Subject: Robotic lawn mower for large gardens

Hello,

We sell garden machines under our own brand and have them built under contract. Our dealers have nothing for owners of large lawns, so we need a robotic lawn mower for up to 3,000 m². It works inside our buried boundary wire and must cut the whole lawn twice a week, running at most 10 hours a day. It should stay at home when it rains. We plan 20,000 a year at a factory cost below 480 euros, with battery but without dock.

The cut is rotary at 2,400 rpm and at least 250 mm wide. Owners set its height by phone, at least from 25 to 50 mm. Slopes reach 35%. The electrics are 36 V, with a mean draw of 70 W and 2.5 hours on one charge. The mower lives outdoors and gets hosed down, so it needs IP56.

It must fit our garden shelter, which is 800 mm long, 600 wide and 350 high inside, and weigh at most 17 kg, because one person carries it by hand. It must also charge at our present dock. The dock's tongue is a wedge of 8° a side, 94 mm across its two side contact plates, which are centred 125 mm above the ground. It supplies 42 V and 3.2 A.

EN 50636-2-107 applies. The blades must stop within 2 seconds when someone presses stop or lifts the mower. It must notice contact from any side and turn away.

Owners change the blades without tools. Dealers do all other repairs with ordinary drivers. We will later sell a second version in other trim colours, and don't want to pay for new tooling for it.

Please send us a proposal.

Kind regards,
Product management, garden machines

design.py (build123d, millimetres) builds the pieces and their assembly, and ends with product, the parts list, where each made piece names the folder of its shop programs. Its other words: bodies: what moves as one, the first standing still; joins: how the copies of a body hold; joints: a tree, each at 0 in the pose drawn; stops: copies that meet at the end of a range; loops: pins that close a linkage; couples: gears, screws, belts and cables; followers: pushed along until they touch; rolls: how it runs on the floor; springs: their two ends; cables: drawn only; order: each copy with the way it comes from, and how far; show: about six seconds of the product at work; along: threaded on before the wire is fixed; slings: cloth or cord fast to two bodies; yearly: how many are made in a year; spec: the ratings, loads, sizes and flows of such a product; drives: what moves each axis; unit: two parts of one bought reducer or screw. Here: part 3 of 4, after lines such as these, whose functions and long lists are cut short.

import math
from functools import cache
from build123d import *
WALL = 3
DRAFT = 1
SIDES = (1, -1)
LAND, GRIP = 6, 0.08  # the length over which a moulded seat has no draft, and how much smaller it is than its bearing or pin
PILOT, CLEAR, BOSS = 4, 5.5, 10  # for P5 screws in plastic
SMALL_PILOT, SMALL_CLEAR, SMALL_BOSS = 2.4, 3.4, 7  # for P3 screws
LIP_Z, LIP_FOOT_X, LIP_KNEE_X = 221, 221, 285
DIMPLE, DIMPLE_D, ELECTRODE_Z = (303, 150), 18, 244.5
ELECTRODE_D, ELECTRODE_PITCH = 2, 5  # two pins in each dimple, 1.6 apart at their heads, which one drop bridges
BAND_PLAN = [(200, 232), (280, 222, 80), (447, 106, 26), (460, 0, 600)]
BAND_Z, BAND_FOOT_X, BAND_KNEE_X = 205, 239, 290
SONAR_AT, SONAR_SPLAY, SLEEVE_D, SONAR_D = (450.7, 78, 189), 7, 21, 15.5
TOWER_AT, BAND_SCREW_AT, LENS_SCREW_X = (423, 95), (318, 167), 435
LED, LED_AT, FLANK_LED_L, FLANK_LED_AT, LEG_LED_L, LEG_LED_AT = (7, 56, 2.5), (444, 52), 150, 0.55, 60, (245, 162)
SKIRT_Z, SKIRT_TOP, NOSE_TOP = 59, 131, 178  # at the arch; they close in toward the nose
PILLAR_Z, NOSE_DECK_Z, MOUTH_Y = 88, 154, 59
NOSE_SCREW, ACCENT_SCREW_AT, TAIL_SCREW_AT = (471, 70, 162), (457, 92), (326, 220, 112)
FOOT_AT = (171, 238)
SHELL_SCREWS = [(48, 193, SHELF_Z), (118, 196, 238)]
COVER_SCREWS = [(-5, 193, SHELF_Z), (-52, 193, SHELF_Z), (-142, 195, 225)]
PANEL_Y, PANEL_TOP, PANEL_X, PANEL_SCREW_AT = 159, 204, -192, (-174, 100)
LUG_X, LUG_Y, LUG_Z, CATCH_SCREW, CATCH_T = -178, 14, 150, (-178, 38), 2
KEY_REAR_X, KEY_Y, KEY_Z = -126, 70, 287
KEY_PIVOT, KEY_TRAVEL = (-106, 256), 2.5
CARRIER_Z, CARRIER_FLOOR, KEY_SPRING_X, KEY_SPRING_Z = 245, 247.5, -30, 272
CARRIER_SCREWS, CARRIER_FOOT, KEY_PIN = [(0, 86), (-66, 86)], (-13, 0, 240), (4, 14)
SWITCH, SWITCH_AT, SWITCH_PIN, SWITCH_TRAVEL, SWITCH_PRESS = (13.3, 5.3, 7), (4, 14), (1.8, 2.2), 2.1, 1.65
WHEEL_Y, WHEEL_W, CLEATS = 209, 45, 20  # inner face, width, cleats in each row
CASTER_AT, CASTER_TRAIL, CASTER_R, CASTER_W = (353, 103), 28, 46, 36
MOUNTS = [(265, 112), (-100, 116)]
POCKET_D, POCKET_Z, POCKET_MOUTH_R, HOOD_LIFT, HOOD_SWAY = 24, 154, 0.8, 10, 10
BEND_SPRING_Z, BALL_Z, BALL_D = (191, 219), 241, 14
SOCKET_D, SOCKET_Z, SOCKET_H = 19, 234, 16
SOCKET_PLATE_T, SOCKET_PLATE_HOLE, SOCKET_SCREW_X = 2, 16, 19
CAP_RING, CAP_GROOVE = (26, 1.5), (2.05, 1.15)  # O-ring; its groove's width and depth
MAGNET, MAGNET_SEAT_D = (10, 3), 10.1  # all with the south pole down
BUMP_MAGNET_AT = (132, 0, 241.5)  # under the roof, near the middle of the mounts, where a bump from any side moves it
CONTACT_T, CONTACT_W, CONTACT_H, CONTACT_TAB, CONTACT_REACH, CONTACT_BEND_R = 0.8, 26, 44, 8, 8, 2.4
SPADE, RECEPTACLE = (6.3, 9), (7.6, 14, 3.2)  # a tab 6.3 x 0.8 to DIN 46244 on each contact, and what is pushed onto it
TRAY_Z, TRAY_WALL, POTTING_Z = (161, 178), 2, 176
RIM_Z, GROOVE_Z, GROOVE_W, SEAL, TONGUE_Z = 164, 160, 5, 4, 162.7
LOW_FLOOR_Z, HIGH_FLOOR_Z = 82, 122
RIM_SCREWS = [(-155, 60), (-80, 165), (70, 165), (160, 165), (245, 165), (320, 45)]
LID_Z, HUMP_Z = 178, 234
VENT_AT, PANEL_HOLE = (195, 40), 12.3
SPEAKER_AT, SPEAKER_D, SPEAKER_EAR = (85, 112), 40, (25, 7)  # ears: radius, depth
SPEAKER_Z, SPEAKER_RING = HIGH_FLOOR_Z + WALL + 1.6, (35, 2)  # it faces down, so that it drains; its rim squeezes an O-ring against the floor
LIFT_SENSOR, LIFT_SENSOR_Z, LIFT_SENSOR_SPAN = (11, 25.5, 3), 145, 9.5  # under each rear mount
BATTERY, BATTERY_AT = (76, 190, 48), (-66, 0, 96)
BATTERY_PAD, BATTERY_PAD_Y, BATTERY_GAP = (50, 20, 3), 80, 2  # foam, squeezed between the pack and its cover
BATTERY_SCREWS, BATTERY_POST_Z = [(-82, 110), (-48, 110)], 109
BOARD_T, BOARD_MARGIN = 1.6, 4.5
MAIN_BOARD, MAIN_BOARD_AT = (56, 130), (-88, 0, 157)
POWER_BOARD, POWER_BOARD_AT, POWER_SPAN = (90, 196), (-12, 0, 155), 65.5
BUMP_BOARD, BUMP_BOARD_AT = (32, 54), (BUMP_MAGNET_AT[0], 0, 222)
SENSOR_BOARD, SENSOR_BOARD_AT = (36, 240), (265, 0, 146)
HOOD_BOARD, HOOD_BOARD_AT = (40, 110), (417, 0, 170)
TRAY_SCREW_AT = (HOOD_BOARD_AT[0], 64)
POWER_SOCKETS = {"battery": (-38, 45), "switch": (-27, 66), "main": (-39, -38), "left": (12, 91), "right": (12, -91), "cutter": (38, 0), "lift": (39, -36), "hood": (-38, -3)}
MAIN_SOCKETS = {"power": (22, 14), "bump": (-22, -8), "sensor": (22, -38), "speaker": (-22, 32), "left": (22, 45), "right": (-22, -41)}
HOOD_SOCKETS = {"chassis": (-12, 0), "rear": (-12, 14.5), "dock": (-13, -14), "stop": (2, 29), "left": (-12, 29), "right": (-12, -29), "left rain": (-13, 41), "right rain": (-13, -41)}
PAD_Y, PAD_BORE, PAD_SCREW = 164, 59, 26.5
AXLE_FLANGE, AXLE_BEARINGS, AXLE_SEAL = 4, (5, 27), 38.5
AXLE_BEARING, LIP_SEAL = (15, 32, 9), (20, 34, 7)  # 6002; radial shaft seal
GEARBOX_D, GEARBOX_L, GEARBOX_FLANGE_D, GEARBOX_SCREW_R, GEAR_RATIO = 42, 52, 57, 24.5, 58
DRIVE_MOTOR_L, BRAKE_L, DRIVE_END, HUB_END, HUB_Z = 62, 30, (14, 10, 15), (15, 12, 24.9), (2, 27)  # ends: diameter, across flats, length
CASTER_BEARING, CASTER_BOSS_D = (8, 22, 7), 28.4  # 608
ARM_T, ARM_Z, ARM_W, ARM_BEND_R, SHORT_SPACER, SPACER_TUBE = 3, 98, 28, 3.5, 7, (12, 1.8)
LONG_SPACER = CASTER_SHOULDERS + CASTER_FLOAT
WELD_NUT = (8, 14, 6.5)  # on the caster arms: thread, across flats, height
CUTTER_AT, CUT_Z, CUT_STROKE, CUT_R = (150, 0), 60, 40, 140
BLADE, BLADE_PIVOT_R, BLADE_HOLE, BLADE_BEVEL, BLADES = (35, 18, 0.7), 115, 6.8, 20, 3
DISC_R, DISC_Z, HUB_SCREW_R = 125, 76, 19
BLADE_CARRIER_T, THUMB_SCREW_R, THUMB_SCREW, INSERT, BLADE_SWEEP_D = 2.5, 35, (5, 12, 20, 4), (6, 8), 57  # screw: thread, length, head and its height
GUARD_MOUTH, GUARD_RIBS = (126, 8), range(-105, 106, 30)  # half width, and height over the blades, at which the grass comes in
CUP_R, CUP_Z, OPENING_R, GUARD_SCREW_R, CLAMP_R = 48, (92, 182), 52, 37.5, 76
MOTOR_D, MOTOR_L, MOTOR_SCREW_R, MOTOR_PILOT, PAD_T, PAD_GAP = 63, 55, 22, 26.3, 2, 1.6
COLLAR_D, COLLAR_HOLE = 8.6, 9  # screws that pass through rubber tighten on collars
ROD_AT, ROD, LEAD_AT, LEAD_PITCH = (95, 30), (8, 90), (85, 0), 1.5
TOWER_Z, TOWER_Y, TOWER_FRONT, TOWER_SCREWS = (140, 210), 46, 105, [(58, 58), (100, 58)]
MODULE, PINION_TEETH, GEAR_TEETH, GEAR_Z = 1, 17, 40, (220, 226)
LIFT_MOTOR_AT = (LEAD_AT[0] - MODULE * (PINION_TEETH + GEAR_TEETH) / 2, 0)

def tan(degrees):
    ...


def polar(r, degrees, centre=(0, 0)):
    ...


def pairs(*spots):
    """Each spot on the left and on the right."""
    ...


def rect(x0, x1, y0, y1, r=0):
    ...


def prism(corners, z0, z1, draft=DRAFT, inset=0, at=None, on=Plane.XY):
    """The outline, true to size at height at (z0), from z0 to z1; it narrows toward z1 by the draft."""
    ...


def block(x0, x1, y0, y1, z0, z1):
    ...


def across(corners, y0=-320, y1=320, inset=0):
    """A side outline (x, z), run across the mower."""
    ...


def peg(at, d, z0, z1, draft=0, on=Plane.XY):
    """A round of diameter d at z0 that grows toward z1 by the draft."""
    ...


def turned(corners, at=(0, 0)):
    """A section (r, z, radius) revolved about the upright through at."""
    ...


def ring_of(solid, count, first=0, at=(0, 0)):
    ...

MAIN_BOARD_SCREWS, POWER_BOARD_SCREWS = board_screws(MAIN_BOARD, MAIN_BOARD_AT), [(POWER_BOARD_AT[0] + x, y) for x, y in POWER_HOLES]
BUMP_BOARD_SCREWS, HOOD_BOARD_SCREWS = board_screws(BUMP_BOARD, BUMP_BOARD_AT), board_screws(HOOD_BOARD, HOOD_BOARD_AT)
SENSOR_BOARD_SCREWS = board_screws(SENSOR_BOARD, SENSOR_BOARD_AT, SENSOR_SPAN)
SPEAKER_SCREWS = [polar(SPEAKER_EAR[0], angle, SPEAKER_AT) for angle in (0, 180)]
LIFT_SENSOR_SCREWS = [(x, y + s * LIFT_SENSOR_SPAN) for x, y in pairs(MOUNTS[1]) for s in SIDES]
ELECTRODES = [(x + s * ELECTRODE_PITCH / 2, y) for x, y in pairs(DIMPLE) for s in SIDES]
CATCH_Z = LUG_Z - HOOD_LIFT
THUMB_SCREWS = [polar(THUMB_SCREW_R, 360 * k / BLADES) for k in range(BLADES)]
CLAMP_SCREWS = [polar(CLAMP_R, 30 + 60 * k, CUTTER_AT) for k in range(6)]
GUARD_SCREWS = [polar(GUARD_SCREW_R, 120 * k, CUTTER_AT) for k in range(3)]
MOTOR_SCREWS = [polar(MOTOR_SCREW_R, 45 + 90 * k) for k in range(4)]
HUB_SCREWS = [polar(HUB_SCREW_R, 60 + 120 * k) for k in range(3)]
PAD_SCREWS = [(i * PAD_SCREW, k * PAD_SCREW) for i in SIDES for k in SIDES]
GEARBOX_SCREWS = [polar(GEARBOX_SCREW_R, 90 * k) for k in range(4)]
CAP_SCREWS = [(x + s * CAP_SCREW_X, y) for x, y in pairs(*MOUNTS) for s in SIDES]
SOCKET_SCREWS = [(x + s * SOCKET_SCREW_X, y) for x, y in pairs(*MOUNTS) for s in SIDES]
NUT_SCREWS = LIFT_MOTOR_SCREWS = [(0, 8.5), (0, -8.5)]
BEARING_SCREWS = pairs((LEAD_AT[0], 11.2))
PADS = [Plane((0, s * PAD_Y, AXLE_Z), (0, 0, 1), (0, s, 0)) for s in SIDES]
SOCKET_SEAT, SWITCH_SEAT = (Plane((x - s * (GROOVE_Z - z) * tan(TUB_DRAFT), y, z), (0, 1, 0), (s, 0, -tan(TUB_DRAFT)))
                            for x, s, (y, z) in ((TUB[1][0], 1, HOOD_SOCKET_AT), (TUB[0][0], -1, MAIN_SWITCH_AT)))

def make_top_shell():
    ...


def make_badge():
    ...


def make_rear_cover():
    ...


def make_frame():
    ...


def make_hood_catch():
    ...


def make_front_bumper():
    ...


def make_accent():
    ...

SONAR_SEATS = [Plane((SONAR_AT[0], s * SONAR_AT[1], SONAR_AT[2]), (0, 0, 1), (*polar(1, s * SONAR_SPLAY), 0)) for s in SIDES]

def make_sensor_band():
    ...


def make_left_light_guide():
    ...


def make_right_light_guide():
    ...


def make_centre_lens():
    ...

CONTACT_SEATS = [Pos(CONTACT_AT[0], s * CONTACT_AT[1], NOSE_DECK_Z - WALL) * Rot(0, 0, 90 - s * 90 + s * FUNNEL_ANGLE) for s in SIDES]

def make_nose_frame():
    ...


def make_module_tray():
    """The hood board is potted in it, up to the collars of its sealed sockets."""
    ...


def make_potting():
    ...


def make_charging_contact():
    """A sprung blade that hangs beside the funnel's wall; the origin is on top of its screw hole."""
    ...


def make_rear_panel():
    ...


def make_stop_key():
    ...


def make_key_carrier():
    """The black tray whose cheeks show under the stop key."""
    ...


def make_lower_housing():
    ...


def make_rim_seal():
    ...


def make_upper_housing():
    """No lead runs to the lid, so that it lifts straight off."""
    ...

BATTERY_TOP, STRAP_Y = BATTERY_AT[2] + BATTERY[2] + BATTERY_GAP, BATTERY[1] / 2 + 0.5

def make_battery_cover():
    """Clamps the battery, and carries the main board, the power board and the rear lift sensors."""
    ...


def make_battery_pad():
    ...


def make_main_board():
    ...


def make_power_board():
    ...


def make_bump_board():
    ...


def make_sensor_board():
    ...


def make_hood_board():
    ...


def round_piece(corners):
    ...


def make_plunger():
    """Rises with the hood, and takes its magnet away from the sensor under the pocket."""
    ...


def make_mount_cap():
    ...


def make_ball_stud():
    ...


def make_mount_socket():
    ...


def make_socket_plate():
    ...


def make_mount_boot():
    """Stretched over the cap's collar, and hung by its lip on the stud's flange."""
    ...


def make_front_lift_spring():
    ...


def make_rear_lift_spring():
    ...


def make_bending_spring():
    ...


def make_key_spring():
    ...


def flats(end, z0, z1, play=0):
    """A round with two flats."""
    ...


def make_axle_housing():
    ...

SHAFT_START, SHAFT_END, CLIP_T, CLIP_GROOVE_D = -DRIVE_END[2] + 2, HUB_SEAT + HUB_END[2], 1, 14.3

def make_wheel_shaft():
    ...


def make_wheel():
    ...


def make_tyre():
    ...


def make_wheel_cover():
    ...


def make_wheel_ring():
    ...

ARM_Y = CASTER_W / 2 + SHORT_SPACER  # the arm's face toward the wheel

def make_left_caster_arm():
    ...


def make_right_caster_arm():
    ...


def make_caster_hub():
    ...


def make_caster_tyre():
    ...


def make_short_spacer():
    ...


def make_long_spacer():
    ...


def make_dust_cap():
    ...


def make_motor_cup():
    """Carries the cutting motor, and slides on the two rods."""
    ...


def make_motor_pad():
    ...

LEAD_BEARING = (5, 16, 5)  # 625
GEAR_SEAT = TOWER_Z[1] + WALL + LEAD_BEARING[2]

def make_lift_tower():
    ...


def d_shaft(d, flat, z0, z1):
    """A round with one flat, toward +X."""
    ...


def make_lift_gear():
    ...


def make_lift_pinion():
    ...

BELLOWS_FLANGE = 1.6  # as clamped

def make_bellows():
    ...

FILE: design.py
def make_clamp_ring():
    z = HIGH_FLOOR_Z - BELLOWS_FLANGE
    with BuildPart() as ring:
        add(turned([(CLAMP_R - 9, z), (CLAMP_R + 8.5, z), (CLAMP_R + 8.4, z - 7), (CLAMP_R + 6.2, z - 7), (CLAMP_R + 6.1, z - WALL), (CLAMP_R - 9, z - WALL)], CUTTER_AT))
        add([peg(at, COLLAR_D, z, HIGH_FLOOR_Z, -DRAFT) for at in CLAMP_SCREWS])
        add([peg(at, CLEAR, z - 4, z + 3) for at in CLAMP_SCREWS], mode=Mode.SUBTRACT)
    return ring.part


GUARD_TOP = [(29, CUP_Z[0]), (68, CUP_Z[0], 13), (106, CUT_Z + 16, 10), (CUT_R + 7.5, CUT_Z + 16, 7), (CUT_R + 8.5, CUT_Z - 3)]
GUARD_UNDER = [(29, CUP_Z[0] - WALL), (67.4, CUP_Z[0] - WALL, 10), (105.4, CUT_Z + 13.3, 12.7), (CUT_R + 4.8, CUT_Z + 13.3, 4.3), (CUT_R + 5.8, CUT_Z - 3)]


def make_cutter_housing():
    """Its rim stays above the blades at the front and the rear, and comes down past them at the sides."""
    with BuildPart() as housing:
        add(turned([*GUARD_TOP, *GUARD_UNDER[::-1]], CUTTER_AT))
        side = across([(66, CUP_Z[0] - 0.6), (CUT_R + 6, CUT_Z + 21), (CUT_R + 6, CUT_Z + 14.2), (106, CUT_Z + 15), (66, CUP_Z[0] - 2.3)], -2, 2)
        rib = side & prism(rect(60, CUT_R + 3, -1.1, 1.1), CUT_Z + 14, CUP_Z[0], 0.6)
        add([Pos(*CUTTER_AT) * Rot(0, 0, angle) * rib for angle in GUARD_RIBS])
        half, rise = GUARD_MOUTH
        add(prism([(-half - 16, CUT_Z - 10), (half + 16, CUT_Z - 10), (half, CUT_Z + rise, 8), (-half, CUT_Z + rise, 8)], -10, 310, 0, on=Plane.YZ), mode=Mode.SUBTRACT)
        add([peg(at, CLEAR, CUP_Z[0] - 4, CUP_Z[0] + 1) for at in GUARD_SCREWS], mode=Mode.SUBTRACT)
    return housing.part


SPINDLE_D, SPINDLE_FLAT, HUB_BOSS_H = 10, 9, 10


HUB_R, HUB_BORE = 26, (SPINDLE_D + 0.04, SPINDLE_FLAT + 0.04)


def hub_body():
    z = DISC_Z
    with BuildPart() as body:
        add(turned([(0, z), (8, z), (8.3, z - 2.5), (9.85, z - 2.5), (10, z), (HUB_R, z), (HUB_R - 0.12, z + 3.5), (9, z + 3.5, 1.5), (8.4, CUP_Z[0]), (0, CUP_Z[0])]))
        add([peg(at, 10, z + HUB_BOSS_H, z + 3, 3) for at in HUB_SCREWS])
    return body.part


def make_driver_hub():
    with BuildPart() as hub:
        add(hub_body())
        add([d_shaft(*HUB_BORE, DISC_Z - 1, CUP_Z[0] + 1), *(peg(at, 5, DISC_Z - 1, DISC_Z + HUB_BOSS_H + 1) for at in HUB_SCREWS)], mode=Mode.SUBTRACT)
    return hub.part


PIN_D, PIN_HOLE, PIN_FOOT, PIN_TIP = 6.5, 7.1, CUT_Z - 3.8, CUT_Z + 9  # a blade pin and its hole in the disc; the underside of the carrier at it, and its tip
PIVOTS = [polar(BLADE_PIVOT_R, 360 * k / BLADES) for k in range(BLADES)]
INSERT_Z, DISC_GATE = DISC_Z + 6, polar(HUB_R + 6, 60)
DISC_UNDER = [(DISC_R, CUT_Z + 1.5), (89.6, CUT_Z + 1.5, 13), (41.6, DISC_Z - WALL, 10), (10.1, DISC_Z - WALL)]


def make_disc():
    z, low = DISC_Z, DISC_UNDER[0][1]
    with BuildPart() as disc:
        add(turned([(10.1, z), (42, z, 13), (90, low + WALL, 10), (DISC_R - 2.6, low + WALL), (DISC_R - 2.4, low + 7), (DISC_R - 0.2, low + 7), *DISC_UNDER]))
        add([peg(at, 12, CUT_Z + 1, low + 1) for at in PIVOTS] + [peg(at, 12, low + 7, low + 1, DRAFT) for at in PIVOTS])
        add([peg(at, 2 * INSERT[0] - 0.5, INSERT_Z, z - 2, DRAFT) for at in THUMB_SCREWS])
        add(ring_of(peg(DISC_GATE, 5, INSERT_Z, z - 2, DRAFT), BLADES))  # one takes the sprue, and two balance it
        add([turned([(0, CUT_Z), (PIN_HOLE / 2 + 1.5, CUT_Z), (PIN_HOLE / 2, CUT_Z + 1.5), (PIN_HOLE / 2 + 0.15, z), (0, z)], at) for at in PIVOTS], mode=Mode.SUBTRACT)
        add(ring_of(peg(DISC_GATE, 6, z - WALL - 1, z - WALL + 0.8, -DRAFT), BLADES), mode=Mode.SUBTRACT)  # room for the mark of the carrier's gate
        add([peg(at, INSERT[0], INSERT_Z - INSERT[1], INSERT_Z + 1) for at in THUMB_SCREWS], mode=Mode.SUBTRACT)
        add([peg(at, CLEAR, z - 4, z + 1) for at in HUB_SCREWS + THUMB_SCREWS], mode=Mode.SUBTRACT)
    return disc.part


BLADE_HOLE_X = CUT_R - BLADE_PIVOT_R - BLADE[0] / 2


def make_blade():
    """Two holes and two edges, so that it can be turned end for end."""
    length, width, t = BLADE
    with BuildPart() as blade:
        with BuildSketch(Plane.YZ):
            Trapezoid(width, t, BLADE_BEVEL, align=(Align.CENTER, Align.MIN))
        extrude(amount=length / 2, both=True)
        add([peg((s * BLADE_HOLE_X, 0), BLADE_HOLE, -1, 2) for s in SIDES], mode=Mode.SUBTRACT)
    return blade.part


PIN = [(0, PIN_FOOT - 1.5), (4.3, PIN_FOOT - 1.5), (5, PIN_FOOT - 0.6), (5, PIN_FOOT), (PIN_D / 2, PIN_FOOT), (PIN_D / 2, PIN_TIP - 1.5), (PIN_D / 2 - 0.7, PIN_TIP), (0, PIN_TIP)]


def make_blade_pin():
    """Knurled where it sits in the carrier."""
    return round_piece(PIN)


CARRIER_TOP = [(HUB_R - 1.5, DISC_Z - WALL), (40.5, DISC_Z - WALL, 10), (86, CUT_Z - 0.8, 13), (DISC_R, CUT_Z - 0.8)]
THUMB_SEAT_Z = DISC_Z - WALL - BLADE_CARRIER_T - 2.2


def carrier_face(drop):
    return [(r - 0.15 * drop * bool(radius), z - drop, *radius) for r, z, *radius in CARRIER_TOP]

def make_blade_carrier():
    """A dish under the disc. Its rim shuts the slit to the disc, but for where the blades swing."""
    top = CARRIER_TOP[-1][1]
    with BuildPart() as carrier:
        add(turned([(DISC_R - 2.2, top - 1), (DISC_R, top - 1), (DISC_R, DISC_UNDER[0][1] - 0.3), (DISC_R - 2.1, DISC_UNDER[0][1] - 0.3)]))
        add([peg(at, BLADE_SWEEP_D, top - 2, DISC_Z, 3) for at in PIVOTS], mode=Mode.SUBTRACT)
        add(turned([*CARRIER_TOP, *carrier_face(BLADE_CARRIER_T)[::-1]]))
        add([peg(at, 12, PIN_FOOT, CUT_Z - 0.3) for at in PIVOTS] + [peg(at, 11, THUMB_SEAT_Z, DISC_Z - WALL - 1, DRAFT) for at in THUMB_SCREWS])
        add([peg(at, PIN_D - GRIP, PIN_FOOT - 1, CUT_Z) for at in PIVOTS] + [peg(at, CLEAR + 0.3, CUT_Z, DISC_Z) for at in THUMB_SCREWS], mode=Mode.SUBTRACT)
    return carrier.part


# ---- Bought parts

def screw(d, length, head, tip, star):
    """head: its outline (r, z) from the rim upward; the origin is under the head."""
    top = head[-1][1]
    with BuildPart() as piece:
        add(turned([(0, -length), *tip, (d / 2, 0), (head[0][0], 0), *head, (0, top)]))
        with BuildSketch(Plane.XY.offset(top)):
            RegularPolygon(star / 2, 6, major_radius=False)
        extrude(amount=-0.55 * top, mode=Mode.SUBTRACT)
    return piece.part


def plastics_screw(d, length):
    return screw(d, length, [(0.95 * d, 0.48 * d), (0.63 * d, 0.83 * d)], [(0.1 * d, -length), (d / 2, 0.8 * d - length)], 0.7 * d)


def machine_screw(d, length, head):
    return screw(d, length, head, [(0.4 * d, -length), (d / 2, 0.1 * d - length)], 0.6 * d)


def button_screw(d, length):
    r = {4: 3.8, 5: 4.75, 6: 5.25}[d]
    return machine_screw(d, length, [(r, 0.08 * d), (0.9 * r, 0.22 * d), (0.42 * r, 0.55 * d)])


def washer(bore, outside, t):
    return round_piece(rect(bore / 2, outside / 2, 0, t))


def nut(d, across_flats, height):
    with BuildPart() as piece:
        with BuildSketch():
            RegularPolygon(across_flats / 2, 6, major_radius=False)
        extrude(amount=height)
        add(turned([(0, 0), (across_flats / 2, 0), (0.6 * across_flats, 0.8), (0.6 * across_flats, height), (0, height)]), mode=Mode.INTERSECT)
        add(peg((0, 0), d, -1, 20), mode=Mode.SUBTRACT)
    return piece.part


def bearing_rings(size):
    """The inner ring with its raceway, and the outer ring with its balls and seals."""
    r0, r1, w = size[0] / 2, size[1] / 2, size[2]
    land, rim = (r0 + k * (r1 - r0) for k in (0.32, 0.74))
    inner = [(r0, 0), (land, 0), (land, 0.4 * w), (land - 0.4, 0.4 * w)]
    outer = [(r1, 0), (rim, 0), (rim, 0.3), (land + 0.03, 0.3), (land + 0.03, 0.4 * w + 0.03), (land - 0.37, 0.4 * w + 0.03)]
    return [round_piece([*half, *((r, w - z) for r, z in reversed(half))]) for half in (inner, outer)]


def clip(groove, outside, t, mouth):
    with BuildPart() as piece:
        add(washer(groove, outside, t))
        add(block(0, outside, -mouth / 2, mouth / 2, -1, 2), mode=Mode.SUBTRACT)
    return piece.part


def dowel(d, length):
    return round_piece([(0, 0), (0.4 * d, 0), (d / 2, 0.1 * d), (d / 2, length - 0.1 * d), (0.4 * d, length), (0, length)])


def o_ring(bore, cord):
    with BuildPart() as ring:
        Torus((bore + cord) / 2, cord / 2)
    return ring.part


def make_lip_seal():
    r, outer, w = LIP_SEAL[0] / 2, LIP_SEAL[1] / 2 + 0.12, LIP_SEAL[2]
    return round_piece([(r, 1), (r + 1.5, 1), (r + 1.5, w - 2), (outer - 1.5, w - 2), (outer - 1.5, 0), (outer, 0), (outer, w), (r + 0.5, w), (r + 0.5, 3), (r, 2)])


GEARBOX_END, MOTOR_END = -GEARBOX_L, -GEARBOX_L - DRIVE_MOTOR_L
BRAKE_END = MOTOR_END - BRAKE_L


def make_gearbox():
    r, flange = GEARBOX_D / 2, GEARBOX_FLANGE_D / 2
    with BuildPart() as case:
        add(turned([(11.03, 2), (15.95, 2), (15.95, 0), (flange, 0), (flange, -9), (r, -9), (r, GEARBOX_END), (2.53, GEARBOX_END), (2.53, GEARBOX_END + 4),
                    (18, GEARBOX_END + 4), (18, -16), (11.03, -16)]))
        add([peg(at, 4, 1, -10) for at in GEARBOX_SCREWS], mode=Mode.SUBTRACT)
    return case.part


def make_gearbox_output():
    """The last planet carrier, with a socket for the wheel shaft."""
    with BuildPart() as output:
        add(turned([(0, 1), (11, 1), (11, -16.1), (17, -16.1), (17, -30), (0, -30)]))
        add(flats(DRIVE_END, SHAFT_START - 1, 2, 0.06), mode=Mode.SUBTRACT)
    return output.part


def make_wheel_stator():
    """With the holding brake behind it, whose disc sits on the rotor's shaft."""
    r = GEARBOX_D / 2
    return round_piece([(2.53, GEARBOX_END), (r, GEARBOX_END), (r, BRAKE_END + 2), (r - 2, BRAKE_END), (0, BRAKE_END), (0, MOTOR_END - 10),
                        (14.4, MOTOR_END - 10), (14.4, MOTOR_END - 5), (2.53, MOTOR_END - 5),
                        (2.53, MOTOR_END + 14), (11.4, MOTOR_END + 14), (11.4, GEARBOX_END - 8), (2.53, GEARBOX_END - 8)])


def make_wheel_rotor():
    return round_piece([(0, -30.5), (2.5, -30.5), (2.5, GEARBOX_END - 8.1), (11, GEARBOX_END - 8.1), (11, MOTOR_END + 14.1), (2.5, MOTOR_END + 14.1), (2.5, MOTOR_END - 5.1),
                        (14, MOTOR_END - 5.1), (14, MOTOR_END - 9.9), (0, MOTOR_END - 9.9)])


MOTOR_Z = CUP_Z[0] + WALL + PAD_GAP


def make_cutting_stator():
    z, top, r = MOTOR_Z, MOTOR_Z + MOTOR_L, MOTOR_D / 2
    with BuildPart() as stator:
        add(turned([(6.03, z - 4), (13, z - 4), (13, z), (r, z), (r, top - 3), (r - 3, top), (11, top), (11, top + 4), (0, top + 4), (0, top + 1), (6.03, top + 1),
                    (6.03, top - 10), (17.4, top - 10), (17.4, z + 11), (6.03, z + 11)]))
        add([peg(at, 5, z - 1, z + 9) for at in MOTOR_SCREWS], mode=Mode.SUBTRACT)
    return stator.part


SPINDLE_END = DISC_Z + 0.3


def make_cutting_rotor():
    z, top = MOTOR_Z, MOTOR_Z + MOTOR_L
    with BuildPart() as rotor:
        add(turned([(0, CUP_Z[0]), (6, CUP_Z[0]), (6, z + 11.1), (17, z + 11.1), (17, top - 10.1), (6, top - 10.1), (6, top), (0, top)]))
        add(d_shaft(SPINDLE_D, SPINDLE_FLAT, SPINDLE_END, CUP_Z[0]))
        add(peg((0, 0), 5, SPINDLE_END, SPINDLE_END + 13), mode=Mode.SUBTRACT)
    return rotor.part


def make_lift_motor():
    z = TOWER_Z[1]
    with BuildPart() as motor:
        add(turned([(0, z - 62), (10, z - 62), (10, z - 54), (12.2, z - 54), (12.2, z - 23), (12.5, z - 23), (12.5, z), (3.5, z), (3.5, z + 2.5), (2.02, z + 2.5),
                    (2.02, z - 8), (4.2, z - 8), (4.2, z - 10.2), (0, z - 10.2)]))
        add([peg(at, 3, z + 1, z - 6) for at in LIFT_MOTOR_SCREWS], mode=Mode.SUBTRACT)
    return motor.part


def make_lift_motor_shaft():
    z = TOWER_Z[1]
    with BuildPart() as shaft:
        add(turned([(0, z - 10.1), (4, z - 10.1), (4, z - 8.1), (2, z - 8.1), (2, GEAR_Z[0] - 0.5), (0, GEAR_Z[0] - 0.5)]))
        add(d_shaft(4, 3.5, GEAR_Z[0] - 0.5, GEAR_Z[1] + 0.5))
    return shaft.part


def make_lead_screw():
    shoulder, top = TOWER_Z[1] + WALL, GEAR_Z[1]
    with BuildPart() as lead:
        add(turned([(0, 133), (3.2, 133), (4, 134), (4, shoulder), (2.5, shoulder), (2.5, GEAR_SEAT), (0, GEAR_SEAT)]))
        add(d_shaft(LEAD_BEARING[0], 4.4, GEAR_SEAT, top + 2.5))
        add(turned(rect(1.6, 3, top, top + 0.65)), mode=Mode.SUBTRACT)
    return lead.part


NUT_FLANGE = 3.5


def make_lead_nut():
    z = CUP_Z[1]
    with BuildPart() as piece:
        add(turned([(4.02, z), (11, z), (11, z + NUT_FLANGE), (5.3, z + NUT_FLANGE), (5.3, z + 15), (4.02, z + 15)]))
        add([peg(at, SMALL_CLEAR, z - 1, z + 4) for at in NUT_SCREWS], mode=Mode.SUBTRACT)
    return piece.part


def make_battery():
    length, width, height = BATTERY
    with BuildPart() as pack:
        Box(length, width, height, align=(Align.CENTER, Align.CENTER, Align.MIN))
        fillet(pack.edges(), 3)
    return pack.part


SONAR_L = 22


def make_sonar():
    return round_piece([(0, 0.2), (6, 0.2), (6.2, 0.4), (SONAR_D / 2, 0.4), (SONAR_D / 2, -14), (5, -14), (5, -SONAR_L), (0, -SONAR_L)])


def make_sonar_sleeve():
    """A grommet in the band's wall, with a lip behind the sensor."""
    r, outer = SONAR_D / 2 - 0.2, SLEEVE_D / 2 + 0.2
    return round_piece([(r, 1.2), (outer - 0.4, 1.2), (outer + 0.6, 0.6), (outer + 0.6, 0.3), (outer, 0.3), (outer, -3.25), (12, -3.25), (12, -5), (outer - 0.6, -5),
                        (outer - 0.8, -15.5), (r - 0.1, -15.5), (r - 0.6, -14.6), (r - 0.6, -14), (r, -14)])


ELECTRODE_R, RAIN_PLUG_Z = ELECTRODE_D / 2 + 0.03, (-4.5, -19)
ELECTRODE = [(0, -12), (0.7, -12), (ELECTRODE_R, -11.5), (ELECTRODE_R, 0), (1.7, 0), (1.7, 0.7), (1.2, 1.2), (0, 1.2)]


def make_rain_electrode():
    return round_piece(ELECTRODE)


def make_rain_plug():
    with BuildPart() as body:
        add(prism(rect(-5, 5, -2.6, 2.6, 2), *RAIN_PLUG_Z, 0))
        add([peg((s * ELECTRODE_PITCH / 2, 0), ELECTRODE_D, 0, -13) for s in SIDES], mode=Mode.SUBTRACT)
    return body.part


def make_receptacle():
    (width, length, t), mouth = RECEPTACLE, -CONTACT_TAB - 1
    with BuildPart() as body:
        add(block(-width / 2, width / 2, mouth - length, mouth, (-CONTACT_T - t) / 2, (t - CONTACT_T) / 2))
        add(block(-SPADE[0] / 2, SPADE[0] / 2, -CONTACT_TAB - SPADE[1] - 0.5, 0, 0.02 - CONTACT_T, -0.02), mode=Mode.SUBTRACT)  # its curls grip the tab
    return body.part


def make_loudspeaker():
    r, (reach, depth) = SPEAKER_D / 2, SPEAKER_EAR
    with BuildPart() as speaker:
        add(turned([(0, -2), (r - 3, -0.5), (r - 3, 0), (r, 0), (r, -depth - 2), (11, -12), (11, -17), (0, -17)]))
        add(prism(rect(-4, 4, -reach - 4, reach + 4, 3), -depth, -depth - 2, 0))
        add([peg((0, s * reach), SMALL_CLEAR, 0, -12) for s in SIDES], mode=Mode.SUBTRACT)
    return speaker.part


PANEL_RING = (12, 1.5)


def panel_groove(face, way):
    """Round a bush M12, for the O-ring that seals its flange on the wall; the flange lies from face along way."""
    return turned(rect(PANEL_RING[0] / 2, PANEL_RING[0] / 2 + CAP_GROOVE[0], face - way, face + way * CAP_GROOVE[1]))


def make_vent():
    with BuildPart() as vent:
        add(turned([(3, -10), (6, -10), (6, 2), (8, 2), (8, 6.5), (7, 7.5), (0, 7.5), (0, 4), (3, 4)]))
        add(nut(11, 18, 3))
        add(panel_groove(0, 1), mode=Mode.SUBTRACT)
    return vent.part


SOCKET_BARREL, SOCKET_TAIL, SWITCH_BODY, PLUG_ELBOW = 15, 14, (28, 18, 20), (26, 32)


def make_hood_socket():
    """It goes in from inside the tub, with its lead and plug on; the origin is on the wall's outer face."""
    with BuildPart() as socket:
        add(turned([(0, -SOCKET_TAIL), (5.5, -SOCKET_TAIL), (5.5, -WALL - 2), (6, -WALL - 2), (6, SOCKET_BARREL), (4.2, SOCKET_BARREL), (4.2, 6), (0, 6)]))
        add(Pos(0, 0, -WALL) * Rot(180, 0, 0) * nut(11, 18, WALL))
        add(panel_groove(-WALL, -1), mode=Mode.SUBTRACT)
    return socket.part


def make_hood_plug():
    """Its lead points up."""
    z, rise = PLUG_ELBOW
    with BuildPart() as body:
        add(turned([(6, 7), (7.5, 7), (7.5, 18), (7, 18), (7, z + 7, 3), (0, z + 7), (0, SOCKET_BARREL), (6, SOCKET_BARREL)]))
        add(peg((0, z), 13, 0, -rise, -4, Plane.XZ))
    return body.part


def make_main_switch():
    """Its lever moves inside a rubber boot; the origin is on the wall's outer face."""
    length, width, depth = SWITCH_BODY
    with BuildPart() as switch:
        add(prism(rect(-length / 2, length / 2, -width / 2, width / 2, 1), -WALL, -WALL - depth, 0))
        add(turned([(0, -WALL), (6, -WALL), (6, 8), (5, 8), (3, 13), (3.4, 24, 2.5), (0, 24)]))
        add(panel_groove(-WALL, -1), mode=Mode.SUBTRACT)
    return switch.part


def make_lift_sensor():
    with BuildPart() as sensor:
        add(plate(*LIFT_SENSOR, 2))
        add([peg((0, s * LIFT_SENSOR_SPAN), SMALL_CLEAR, -1, 4) for s in SIDES], mode=Mode.SUBTRACT)
    return sensor.part


def make_thumb_screw():
    d, length, head, height = THUMB_SCREW
    return round_piece([(0, -length), (0.4 * d, -length), (d / 2, 0.5 - length), (d / 2, 0), (head / 2 - 0.4, 0), (head / 2, 0.4), (head / 2, height - 0.4), (head / 2 - 0.4, height), (0, height)])


def plate(length, width, t, r=1):
    with BuildPart() as piece:
        with BuildSketch():
            RectangleRounded(length, width, r)
        extrude(amount=t)
    return piece.part


def along_band(k, share, inset, z):
    """A seat on the kth straight of the band's left half, inset behind its face: Y along it, and Z up."""
    a, b = (Vector(*corner[:2]) for corner in BAND_PLAN[k:k + 2])
    inward = (b - a).normalized().cross(Vector(0, 0, 1))
    return Plane(a + (b - a) * share + inward * inset + Vector(0, 0, z), inward, (0, 0, 1))


def mirrored(seat):
    flip = lambda v: Vector(v.X, -v.Y, v.Z)
    return [seat, Plane(flip(seat.origin), flip(seat.x_dir), flip(seat.z_dir))]


def leg_seat():
    """On the inner face of the left light guide's leg: Y up the leg, and Z inward."""
    x, z = LEG_LED_AT
    wall = along_band(0, (x - BAND_PLAN[0][0]) / (BAND_PLAN[1][0] - BAND_PLAN[0][0]), WALL - (BAND_Z - z) * tan(DRAFT), z)
    inward = (wall.x_dir - wall.z_dir * tan(DRAFT)).normalized()
    up = wall.y_dir * (LIP_KNEE_X - LIP_FOOT_X) + (wall.z_dir + wall.x_dir * tan(DRAFT)) * (LIP_Z - SKIRT_TOP - 5)
    return Plane(wall.origin, up.cross(inward), inward)


FLANK_LED_SEATS, LEG_LED_SEATS = mirrored(along_band(1, FLANK_LED_AT, 8, BAND_Z + WALL)), mirrored(leg_seat())


def make_stop_switch():
    """The origin is under its pin."""
    (length, width, height), d = SWITCH, SWITCH_PIN[0]
    with BuildPart() as case:
        add(block(SWITCH_AT[0] - length / 2, SWITCH_AT[0] + length / 2, -width / 2, width / 2, 0, height))
        add([peg((0, 0), d + 0.06, height - 2, height), peg((0, 0), d + 1.3, height - 2, height - 3 - SWITCH_TRAVEL)], mode=Mode.SUBTRACT)
    return case.part


def make_stop_switch_pin():
    r, z, top = SWITCH_PIN[0] / 2, SWITCH[2] - 2, SWITCH[2] + SWITCH_PIN[1]
    return round_piece([(0, z - 1), (r + 0.6, z - 1), (r + 0.6, z), (r, z), (r, top, 0.4), (0, top)])


def make_keypad():
    with BuildPart() as keypad:
        add(plate(20, 70, 1, 4))
        add([peg((0, y), 14, 1, 1.8, -40) for y in (-22, 0, 22)])
    return keypad.part


if __name__ == "__main__":
    DOWN = Rot(180, 0, 0)
    p5, p5_long, p6, p3 = plastics_screw(5, 16), plastics_screw(5, 20), plastics_screw(6, 25), plastics_screw(3, 8)
    p3_long, m5, m4 = plastics_screw(3, 12), button_screw(5, 12), button_screw(4, 10)
    m8, weld_nut, wide_washer = machine_screw(8, 45, [(6.5, 7.2), (5.8, 8)]), nut(*WELD_NUT), washer(5.3, 15, 1.2)
    axle_rings, caster_rings, lead_rings = bearing_rings(AXLE_BEARING), bearing_rings(CASTER_BEARING), bearing_rings(LEAD_BEARING)
    magnet, led_strip = round_piece(rect(0, MAGNET[0] / 2, 0, MAGNET[1])), plate(*LED)

    def above(spots, z, piece):
        return [Pos(at[0], at[1], z) * piece for at in spots]

    def below(spots, drop, piece):
        return [Pos(at[0], at[1], at[2] - drop) * DOWN * piece for at in spots]

    def each(places, piece):
        return [place * piece for place in places]

    pads = [pad.location for pad in PADS]
    wheels = [pad * Pos(0, 0, WHEEL_Y - PAD_Y) for pad in pads]
    mounts = [Pos(*at) for at in pairs(*MOUNTS)]
    cutter = Pos(*CUTTER_AT)
    pivots = [cutter * Rot(0, 0, 360 * k / BLADES) * Pos(BLADE_PIVOT_R, 0) for k in range(BLADES)]
    sonars = [seat.location for seat in SONAR_SEATS]
    # along each caster's stem from the underside of its arm, and along each axle from the arm's outer face
    stems = [Pos(*at, ARM_Z) for at in pairs(CASTER_AT)]
    axles = [Plane((CASTER_AT[0] - CASTER_TRAIL, s * (CASTER_AT[1] - ARM_Y - ARM_T), CASTER_R), (1, 0, 0), (0, s, 0)).location for s in SIDES]
    stack = [ARM_T, ARM_T + SHORT_SPACER, ARM_T + SHORT_SPACER + CASTER_BEARING[2], ARM_T + SHORT_SPACER + CASTER_BEARING[2] + LONG_SPACER]
    stack_end = stack[-1] + CASTER_BEARING[2]
    caster_bearings = [place * Pos(0, 0, z) for place in stems + axles for z in stack[1::2]]
    axle_bearings = [pad * Pos(0, 0, z) for pad in pads for z in AXLE_BEARINGS]
    panel_face = Pos(PANEL_X, 0, PANEL_TOP) * Rot(0, DRAFT - 90, 0)

    assembly = Compound(children=[
        Location() * make_lower_housing(),  # Lower housing-1
        Location() * make_rim_seal(),  # Rim seal-1
        Location() * make_upper_housing(),  # Upper housing-1
        *above(pairs(*RIM_SCREWS), RIM_Z + WALL, p6),  # Housing screw
        Pos(*VENT_AT, HUMP_Z) * make_vent(),  # Membrane vent-1
        *below([(*VENT_AT, HUMP_Z)], WALL, nut(12, 18, 6)),  # Gland nut
        SOCKET_SEAT.location * make_hood_socket(),  # Hood socket-1
        SOCKET_SEAT.location * make_hood_plug(),  # Hood plug-1
        SWITCH_SEAT.location * make_main_switch(),  # Main switch-1
        *each([SOCKET_SEAT.location, SWITCH_SEAT.location], nut(12, 18, 6)),  # Panel nut
        *each([seat.location * Pos(0, 0, -WALL - CAP_GROOVE[1] / 2) for seat in (SOCKET_SEAT, SWITCH_SEAT)], o_ring(*PANEL_RING)),  # Panel O ring
        Pos(*VENT_AT, HUMP_Z + CAP_GROOVE[1] / 2) * o_ring(*PANEL_RING),  # Vent O ring-1
        Pos(*SPEAKER_AT, SPEAKER_Z) * Rot(0, 0, 90) * DOWN * make_loudspeaker(),  # Loudspeaker-1
        Pos(*SPEAKER_AT, (SPEAKER_Z + HIGH_FLOOR_Z + WALL) / 2) * o_ring(*SPEAKER_RING),  # Loudspeaker O ring-1
        *above(SPEAKER_SCREWS, SPEAKER_Z + SPEAKER_EAR[1] + 2, p3),  # Loudspeaker screw
        Pos(*BATTERY_AT) * make_battery(),  # Battery-1
        *above(pairs((BATTERY_AT[0], BATTERY_PAD_Y)), BATTERY_TOP - BATTERY_GAP, make_battery_pad()),  # Battery pad
        Location() * make_battery_cover(),  # Battery cover-1
        *above(pairs(*BATTERY_SCREWS), BATTERY_POST_Z + WALL, p6),  # Battery screw
        Pos(*MAIN_BOARD_AT) * make_main_board(),  # Main board-1
        Pos(*POWER_BOARD_AT) * make_power_board(),  # Power board-1
        Pos(*SENSOR_BOARD_AT) * make_sensor_board(),  # Sensor board-1
        Pos(*BUMP_BOARD_AT) * make_bump_board(),  # Bump board-1
        *above(MAIN_BOARD_SCREWS, MAIN_BOARD_AT[2] + BOARD_T, p3) + above(POWER_BOARD_SCREWS, POWER_BOARD_AT[2] + BOARD_T, p3),  # Board screw
        *above(pairs(MOUNTS[1]), LIFT_SENSOR_Z, make_lift_sensor()),  # Rear lift sensor
        *above(LIFT_SENSOR_SCREWS, LIFT_SENSOR_Z + LIFT_SENSOR[2], p3),  # Lift sensor screw
        *above(SENSOR_BOARD_SCREWS, SENSOR_BOARD_AT[2] + BOARD_T, p3),  # Sensor board screw
        *above(BUMP_BOARD_SCREWS, BUMP_BOARD_AT[2] + BOARD_T, p3),  # Bump board screw

        *each(pads, make_axle_housing()),  # Axle housing
        *each([pad * Pos(0, 0, 0.75) for pad in pads], o_ring(60, 2)),  # Axle O ring
        *each([pad * Pos(*at, AXLE_FLANGE) for pad in pads for at in PAD_SCREWS], p5),  # Axle screw
        *each(pads, make_gearbox()),  # Wheel gearbox
        *each(pads, make_gearbox_output()),  # Gearbox output
        *each(pads, make_wheel_stator()),  # Wheel motor stator
        *each(pads, make_wheel_rotor()),  # Wheel motor rotor
        *each([pad * Pos(*at, AXLE_FLANGE) for pad in pads for at in GEARBOX_SCREWS], washer(4.1, 7.2, 1)),  # Sealing washer
        *each([pad * Pos(*at, AXLE_FLANGE + 1) for pad in pads for at in GEARBOX_SCREWS], m4),  # Gearbox screw, thread lock
        *each(axle_bearings, axle_rings[0]),  # Axle bearing inner ring
        *each(axle_bearings, axle_rings[1]),  # Axle bearing outer ring
        *each([pad * Pos(0, 0, AXLE_SEAL) for pad in pads], make_lip_seal()),  # Lip seal
        *each(pads, make_wheel_shaft()),  # Wheel shaft
        *each([pad * Pos(0, 0, AXLE_BEARINGS[0] - CLIP_T - 0.05) for pad in pads], clip(CLIP_GROOVE_D, 19, CLIP_T, 3)),  # Circlip
        *each(wheels, make_wheel()),  # Wheel
        *each(wheels, make_tyre()),  # Tyre
        *each([wheel * Pos(0, 0, HUB_Z[1]) for wheel in wheels], washer(6.4, 30, 1.25)),  # Wheel washer
        *each([wheel * Pos(0, 0, HUB_Z[1] + 1.25) for wheel in wheels], button_screw(6, 12)),  # Wheel screw, thread lock
        *each(wheels, make_wheel_cover()),  # Wheel cover
        *each(wheels, make_wheel_ring()),  # Wheel ring

        Pos(*CASTER_AT) * make_left_caster_arm(),  # Left caster arm-1
        Pos(CASTER_AT[0], -CASTER_AT[1]) * make_right_caster_arm(),  # Right caster arm-1
        *each([place * Pos(0, 0, stack_end) for place in stems + axles], m8),  # Caster bolt, thread lock
        *each([place * DOWN for place in stems + axles], weld_nut),  # Caster weld nut
        *each([place * Pos(0, 0, stack[0]) for place in stems + axles], make_short_spacer()),  # Short spacer
        *each([place * Pos(0, 0, stack[2]) for place in stems + axles], make_long_spacer()),  # Long spacer
        *each(caster_bearings, caster_rings[0]),  # Caster bearing inner ring
        *each(caster_bearings, caster_rings[1]),  # Caster bearing outer ring
        *each([axle * Pos(0, 0, ARM_T + ARM_Y) for axle in axles], make_caster_hub()),  # Caster hub
        *each([axle * Pos(0, 0, ARM_T + ARM_Y) for axle in axles], make_caster_tyre()),  # Caster tyre
        *above(pairs(CASTER_AT), RIM_Z, make_dust_cap()),  # Dust cap

        *above(pairs(ROD_AT), HIGH_FLOOR_Z + WALL, dowel(*ROD)),  # Guide rod
        Location() * make_lift_tower(),  # Lift tower-1
        *above(pairs(*TOWER_SCREWS), TOWER_Z[0] + WALL, p5),  # Tower screw
        Pos(*LIFT_MOTOR_AT) * make_lift_motor(),  # Lift motor-1
        Pos(*LIFT_MOTOR_AT) * make_lift_motor_shaft(),  # Lift motor shaft-1
        *above([(LIFT_MOTOR_AT[0], y) for _, y in LIFT_MOTOR_SCREWS], TOWER_Z[1] + WALL, machine_screw(3, 8, [(2.8, 1.1), (1.6, 2.4)])),  # Lift motor screw
        Pos(*LIFT_MOTOR_AT) * make_lift_pinion(),  # Lift pinion-1
        Pos(*LEAD_AT) * Rot(0, 0, 180 / GEAR_TEETH) * make_lift_gear(),  # Lift gear-1
        Pos(*LEAD_AT) * Rot(0, 0, 180 / GEAR_TEETH) * make_lead_screw(),  # Lead screw-1
        Pos(*LEAD_AT, GEAR_Z[1] + 0.02) * clip(3.2, 7, 0.6, 2.7),  # Gear clip-1
        Pos(*LEAD_AT, TOWER_Z[1] + WALL) * lead_rings[0],  # Lead bearing inner ring-1
        Pos(*LEAD_AT, TOWER_Z[1] + WALL) * lead_rings[1],  # Lead bearing outer ring-1
        *above(BEARING_SCREWS, GEAR_SEAT, washer(3.2, 9, 0.8)),  # Bearing washer
        *above(BEARING_SCREWS, GEAR_SEAT + 0.8, p3),  # Bearing screw
        Pos(*LEAD_AT) * make_lead_nut(),  # Lead nut-1
        *above([(LEAD_AT[0], y) for _, y in NUT_SCREWS], CUP_Z[1] + NUT_FLANGE, p3_long),  # Nut screw
        Location() * make_motor_cup(),  # Motor cup-1
        cutter * Pos(0, 0, MOTOR_Z - (PAD_GAP + PAD_T) / 2) * make_motor_pad(),  # Motor pad-1
        cutter * make_cutting_stator(),  # Cutting motor stator-1
        cutter * make_cutting_rotor(),  # Cutting motor rotor-1
        *each([cutter * Pos(*at, CUP_Z[0]) * DOWN for at in MOTOR_SCREWS], m5),  # Motor screw, thread lock
        Location() * make_bellows(),  # Bellows-1
        Location() * make_clamp_ring(),  # Clamp ring-1
        *above(CLAMP_SCREWS, HIGH_FLOOR_Z - BELLOWS_FLANGE - WALL, DOWN * p5),  # Bellows screw
        Location() * make_cutter_housing(),  # Cutter housing-1
        *above(GUARD_SCREWS, CUP_Z[0] - WALL, DOWN * p5),  # Cutter housing screw
        cutter * make_driver_hub(),  # Driver hub-1
        cutter * Pos(0, 0, DISC_Z) * DOWN * wide_washer,  # Hub washer-1
        cutter * Pos(0, 0, DISC_Z - 1.2) * DOWN * m5,  # Hub screw, thread lock-1
        cutter * make_disc(),  # Disc-1
        *each([cutter * Pos(*at, DISC_Z - WALL) * DOWN for at in HUB_SCREWS], m5),  # Disc screw, thread lock
        *each([pivot * Pos(BLADE_HOLE_X, 0, CUT_Z) for pivot in pivots], make_blade()),  # Blade
        *each(pivots, make_blade_pin()),  # Blade pin
        cutter * make_blade_carrier(),  # Blade carrier-1
        *each([cutter * Pos(*at, INSERT_Z) for at in THUMB_SCREWS], round_piece(rect(THUMB_SCREW[0] / 2, INSERT[0] / 2, -INSERT[1], 0))),  # Disc insert
        *each([cutter * Pos(*at, THUMB_SEAT_Z) * DOWN for at in THUMB_SCREWS], make_thumb_screw()),  # Thumb screw, thread lock

        *each(mounts, make_plunger()),  # Plunger
        *above(pairs(*MOUNTS), POCKET_Z, magnet),  # Plunger magnet
        *above(pairs(MOUNTS[0]), POCKET_Z + WALL, make_front_lift_spring()),  # Front lift spring
        *above(pairs(MOUNTS[1]), POCKET_Z + WALL, make_rear_lift_spring()),  # Rear lift spring
        *each(mounts, make_mount_cap()),  # Mount cap
        *above(pairs(*MOUNTS), LID_Z + CAP_GROOVE[1] / 2, o_ring(*CAP_RING)),  # Mount O ring
        *above(CAP_SCREWS, LID_Z + WALL, p5),  # Mount screw
        *above(pairs(*MOUNTS), BEND_SPRING_Z[0], make_bending_spring()),  # Bending spring
        *each(mounts, make_ball_stud()),  # Ball stud
        *each(mounts, make_mount_boot()),  # Mount boot
        *each(mounts, make_mount_socket()),  # Mount socket
        *above(pairs(*MOUNTS), SOCKET_Z - SOCKET_PLATE_T, make_socket_plate()),  # Socket plate
        *above(SOCKET_SCREWS, SOCKET_Z - SOCKET_PLATE_T, DOWN * p5),  # Socket screw

        Location() * make_top_shell(),  # Top shell-1
        Location() * make_badge(),  # Badge-1
        *above(ELECTRODES, ELECTRODE_Z, make_rain_electrode()),  # Rain electrode
        *above(pairs(DIMPLE), ELECTRODE_Z, make_rain_plug()),  # Rain plug
        Location() * make_rear_cover(),  # Rear cover-1
        Location() * make_frame(),  # Frame-1
        *below(pairs(*SHELL_SCREWS, *COVER_SCREWS), WALL, p5),  # Frame screw
        Pos(0, 0, CATCH_Z - CATCH_T) * make_hood_catch(),  # Hood catch-1
        *above(pairs(CATCH_SCREW), CATCH_Z - CATCH_T, DOWN * p5),  # Catch screw
        Location() * make_rear_panel(),  # Rear panel-1
        *below(pairs((*PANEL_SCREW_AT, PANEL_TOP)), 2.5, p5),  # Panel screw
        panel_face * Pos(-20, 0, 0) * make_keypad(),  # Keypad-1
        Location() * make_stop_key(),  # Stop key-1
        *above(pairs((0, SWITCH_AT[1])), CARRIER_FLOOR, make_stop_switch()),  # Stop switch
        *above(pairs((0, SWITCH_AT[1])), CARRIER_FLOOR, make_stop_switch_pin()),  # Stop switch pin
        Pos(*BUMP_MAGNET_AT) * magnet,  # Bump magnet-1

        Pos(KEY_SPRING_X, 0, CARRIER_FLOOR) * make_key_spring(),  # Key spring-1
        *each([Pos(KEY_PIVOT[0], s * (KEY_Y + 10.2), KEY_PIVOT[1]) * Rot(s * 90, 0, 0) for s in SIDES], dowel(*KEY_PIN)),  # Key pin
        Location() * make_key_carrier(),  # Key carrier-1
        *above(pairs(*CARRIER_SCREWS), CARRIER_Z, DOWN * p5),  # Carrier screw
        Location() * make_left_light_guide(),  # Left light guide-1
        Location() * make_right_light_guide(),  # Right light guide-1
        Location() * make_centre_lens(),  # Centre lens-1
        *each([*(Pos(LED_AT[0], s * LED_AT[1], BAND_Z + WALL) * Rot(0, 0, s * 6) for s in SIDES), Pos(PANEL_X + 9, 0, PANEL_TOP - 2.5) * DOWN], led_strip),  # LED strip
        *each([seat.location for seat in FLANK_LED_SEATS], plate(LED[0], FLANK_LED_L, LED[2])),  # Flank LED strip
        *each([seat.location for seat in LEG_LED_SEATS], plate(LED[0], LEG_LED_L, LED[2])),  # Leg LED strip
        Location() * make_sensor_band(),  # Sensor band-1
        *each(sonars, make_sonar_sleeve()),  # Sensor sleeve
        *each(sonars, make_sonar()),  # Ultrasonic sensor
        *above([*pairs(BAND_SCREW_AT), (LENS_SCREW_X, 0)], BAND_Z - WALL, DOWN * p5),  # Band screw
        Location() * make_accent(),  # Accent-1
        Location() * make_nose_frame(),  # Nose frame-1
        *above(pairs(TOWER_AT), BAND_Z - 2 * WALL, DOWN * p5_long),  # Nose frame screw
        *below(pairs((*ACCENT_SCREW_AT, NOSE_DECK_Z), TAIL_SCREW_AT), WALL, p5),  # Accent screw
        *each(CONTACT_SEATS, make_charging_contact()),  # Charging contact
        *each([seat * Pos(0, 0, -CONTACT_T) * DOWN for seat in CONTACT_SEATS], p3),  # Contact screw
        *each(CONTACT_SEATS, make_receptacle()),  # Contact plug
        Pos(*HOOD_BOARD_AT) * make_hood_board(),  # Hood board-1
        *above(HOOD_BOARD_SCREWS, HOOD_BOARD_AT[2] + BOARD_T, p3),  # Hood board screw
        Location() * make_module_tray(),  # Module tray-1
        Location() * make_potting(),  # Potting-1
        *above(pairs(TRAY_SCREW_AT), TRAY_Z[0] + TRAY_WALL, p3),  # Module tray screw
        Location() * make_front_bumper(),  # Front bumper-1
        *each([Pos(NOSE_SCREW[0] - WALL, s * NOSE_SCREW[1], NOSE_SCREW[2]) * Rot(0, -90, 0) for s in SIDES], p5),  # Bumper screw
        *above(pairs(FOOT_AT), SKIRT_Z + 0.15, DOWN * wide_washer),  # Skirt washer
        *above(pairs(FOOT_AT), SKIRT_Z - 1.05, DOWN * p5),  # Skirt screw
    ])


def made(name, material, finish, **more):
    return {name: {"folder": name.lower().replace(" ", "_"), "material": material, "finish": finish, **more}}


def bought(what, *names, **more):
    return {name: {"bought": what, **more} for name in names}


def tapped(d, pitch, spots, z0, z1):
    return [{"male": False, "d": d, "pitch": pitch, "from": [*at, z0], "to": [*at, z1]} for at in spots]


def threaded(d, pitch, z0, z1):
    return [{"male": True, "d": d, "pitch": pitch, "from": [0, 0, z0], "to": [0, 0, z1]}]


def n(name, *numbers):
    """Copies of a piece by their numbers."""
    return [f"{name}-{k}" for k in numbers]


def all_of(name, count):
    return n(name, *range(1, count + 1))


def one(*names):
    return [f"{name}-1" for name in names]


def put(copies, way=None, travel=None, **more):
    copies = [copies] if isinstance(copies, str) else copies
    return {"put": copies, **({"from": list(way), "travel": travel} if way else {}), **more}


X, Y, Z = (1, 0, 0), (0, 1, 0), (0, 0, 1)
BACK, UNDER = (-1, 0, 0), (0, 0, -1)
BEND_Z = sum(BEND_SPRING_Z) / 2
SWAY_ANGLE = round(math.degrees(math.asin(HOOD_SWAY / (BALL_Z - BEND_Z))), 1)
HANDS = [("left", 1, 1), ("right", 2, -1)]  # side, number of its copies, sign of y
WHITE, ORANGE, GREY, DARK, BLACK = "#f1f1f3 plastic", "#f58220 plastic", "#4a4c50 plastic", "#303032 plastic", "#1c1c1e plastic"
A2 = "stainless steel"
GEAR_MOTOR = "brushless gear motor 42 mm 36 V 30 W with Hall sensor encoder, holding brake 0.15 N m that closes without current, and planetary gearbox 58:1"
CUTTING_MOTOR = "brushless motor 63 mm 36 V 100 W 2400 rpm with Hall sensor encoder and two sealed ball bearings"
LIFT_MOTOR = "DC gear motor 25 mm 12 V 2 W 190 rpm with encoder and suppression capacitors"
LEAD_SCREW = "lead screw Tr8x1.5 with flange nut"
STOP_SWITCH = "sealed subminiature microswitch IP67 with leads, normally closed, 30 V 0.1 A"
GEARBOX_SCREW, WHEEL_SCREW, MOTOR_SCREW, HUB_SCREW, DISC_SCREW, BLADE_SCREW = (f"{name} screw, thread lock" for name in ("Gearbox", "Wheel", "Motor", "Hub", "Disc", "Thumb"))
CASTER_BOLT = "Caster bolt, thread lock"


def wheel_drive_steps(side, k, s):
    """The shaft is pressed into the outer bearing while a tube can still back its inner ring; the inner bearing follows, pressed on both rings."""
    out, into, pair, four = (0, s, 0), (0, -s, 0), (2 * k - 1, 2 * k), range(4 * k - 3, 4 * k + 1)
    bearing = lambda j: n("Axle bearing inner ring", j) + n("Axle bearing outer ring", j)
    motor = [f"{name}-{k}" for name in ("Wheel gearbox", "Gearbox output", "Wheel motor stator", "Wheel motor rotor")]
    return [{"group": f"{side} drive", "steps": [
        put(n("Axle housing", k)), put(bearing(pair[1]), out, 25), put(n("Lip seal", k), out, 12), put(n("Wheel shaft", k), out, 65), put(bearing(pair[0]), into, 32),
        put(n("Circlip", k), into, 22), put(motor, into, 20), put(n("Sealing washer", *four), out, 8), put(n(GEARBOX_SCREW, *four), out, 15), put(n("Axle O ring", k), into, 150)]},
        put(f"@{side} drive", out, 155), put(n("Axle screw", *four), out, 20)]


def caster_steps(side, k, s):
    out, into, arm = (0, s, 0), (0, -s, 0), f"{side.capitalize()} caster arm-1"
    bearing = lambda j: n("Caster bearing inner ring", j) + n("Caster bearing outer ring", j)
    return [put(bearing(2 * k - 1), UNDER, 12), put(n("Long spacer", k), Z, 55), put(bearing(2 * k), Z, 40),
            put(n("Short spacer", k), UNDER, 12),
            {"group": f"{side} arm", "steps": [put(arm), put(n("Caster weld nut", k), UNDER, 10), put(n("Caster weld nut", k + 2), into, 10)]},
            put(f"@{side} arm", UNDER, 20), put(n(CASTER_BOLT, k), Z, 75), put(n("Dust cap", k), Z, 10),
            {"group": f"{side} caster wheel", "steps": [
                put(n("Caster hub", k)), put(n("Caster tyre", k), into, 40), put(bearing(2 * k + 3), into, 12), put(n("Long spacer", k + 2), out, 35),
                put(bearing(2 * k + 4), out, 20), put(n("Short spacer", k + 2), into, 25)]},
            put(f"@{side} caster wheel", out, 20), put(n(CASTER_BOLT, k + 2), out, 55)]


def wheel_steps(side, k, s):
    out = (0, s, 0)
    # The tyre is moulded on the wheel, and only listed as a step
    return [{"group": f"{side} wheel", "steps": [put(n("Wheel", k)), put(n("Tyre", k), out, 50)]}, put(f"@{side} wheel", out, 30),
            put(n("Wheel washer", k), out, 12), put(n(WHEEL_SCREW, k), out, 22),
            {"group": f"{side} cover", "steps": [put(n("Wheel cover", k)), put(n("Wheel ring", k), out, 10)]}, put(f"@{side} cover", out, 25)]


def lift_spring(k):
    """The lift spring of mount k; the front mounts come first."""
    return f"Front lift spring-{k}" if k < 3 else f"Rear lift spring-{k - 2}"


def mount_steps(k):
    return [{"group": f"plunger {k}", "steps": [put(n("Plunger", k)), put(n("Plunger magnet", k), UNDER, 6)]}, put(f"@plunger {k}", Z, 30),
            put(lift_spring(k), Z, 45), put(n("Mount O ring", k), Z, 25), put(n("Mount cap", k), Z, 35),
            put(n("Mount screw", 2 * k - 1, 2 * k), Z, 20), put(n("Bending spring", k), Z, 12), put(n("Ball stud", k), Z, 12), put(n("Mount boot", k), Z, 70)]


def socket_steps(k):
    """The two sockets from number k on."""
    return [put(n("Mount socket", k, k + 1), UNDER, 20), put(n("Socket plate", k, k + 1), UNDER, 5), put(n("Socket screw", *range(2 * k - 1, 2 * k + 3)), UNDER, 20)]


def hinge(name, on, moves, at, axis, **more):
    return {"name": name, "type": "hinge", "on": on, "moves": moves, "at": list(at), "axis": list(axis), **more}


def spring(copy, low, high, at, z0, z1):
    return {"copy": copy, "from": [low, [*at, z0]], "to": [high, [*at, z1]]}


HOOD = [*one("Top shell", "Badge", "Rear cover", "Frame", "Rear panel", "Keypad", "Key carrier", "Key spring", "Left light guide", "Right light guide", "Centre lens", "Sensor band",
             "Accent", "Nose frame", "Hood board", "Module tray", "Potting", "Front bumper", "Bump magnet", "Hood catch"),
        *(copy for name, count in {"Rain electrode": 4, "Rain plug": 2, "Frame screw": 10, "Catch screw": 2, "Panel screw": 2, "Key pin": 2, "Carrier screw": 4, "LED strip": 3,
                                   "Flank LED strip": 2, "Leg LED strip": 2, "Sensor sleeve": 2, "Ultrasonic sensor": 2, "Band screw": 3, "Nose frame screw": 2, "Accent screw": 4,
                                   "Charging contact": 2, "Contact screw": 2, "Contact plug": 2, "Hood board screw": 4, "Module tray screw": 2,
                                   "Bumper screw": 2, "Skirt washer": 2, "Skirt screw": 2, "Mount socket": 4, "Socket plate": 4, "Socket screw": 8, "Stop switch": 2}.items()
          for copy in all_of(name, count))]


def cable(d, body, leaves, arrives, *spots):
    """A cable through spots (x, y, z and, in a comb, its way), with its direction at both ends; a name among them is the body that carries the rest."""
    run = []
    for spot in spots:
        body, run = (spot, run) if isinstance(spot, str) else (body, [*run, (body, Vector(tuple(spot)[:3]), tuple(spot)[3:])])
    chords = [(b[1] - a[1]).normalized() for a, b in zip(run, run[1:])]
    bends = [Vector(*held[0]) if held else Vector(Z) if max(a.Z, b.Z) > 0.999 else (a + b).normalized() for a, b, (_, _, held) in zip(chords, chords[1:], run[1:])]
    ways = [Vector(*leaves), *bends, Vector(*arrives)]
    return {"d": d, "finish": "black rubber", "through": [[on, [round(v, 2) for v in at], [round(v, 3) for v in way]] for (on, at, _), way in zip(run, ways)]}


def plug(board_at, socket, height=7, forward=0, left=0):
    """Where a cable leaves the plug in a board's socket."""
    return board_at[0] + socket[0] + forward, board_at[1] + socket[1] + left, board_at[2] + BOARD_T + height


def power_plug(name, *more):
    return plug(POWER_BOARD_AT, POWER_SOCKETS[name], *more)


def main_plug(name):
    return plug(MAIN_BOARD_AT, MAIN_SOCKETS[name])


def hood_plug(name, left=0):
    return plug(HOOD_BOARD_AT, HOOD_SOCKETS[name], 11, 0, left)
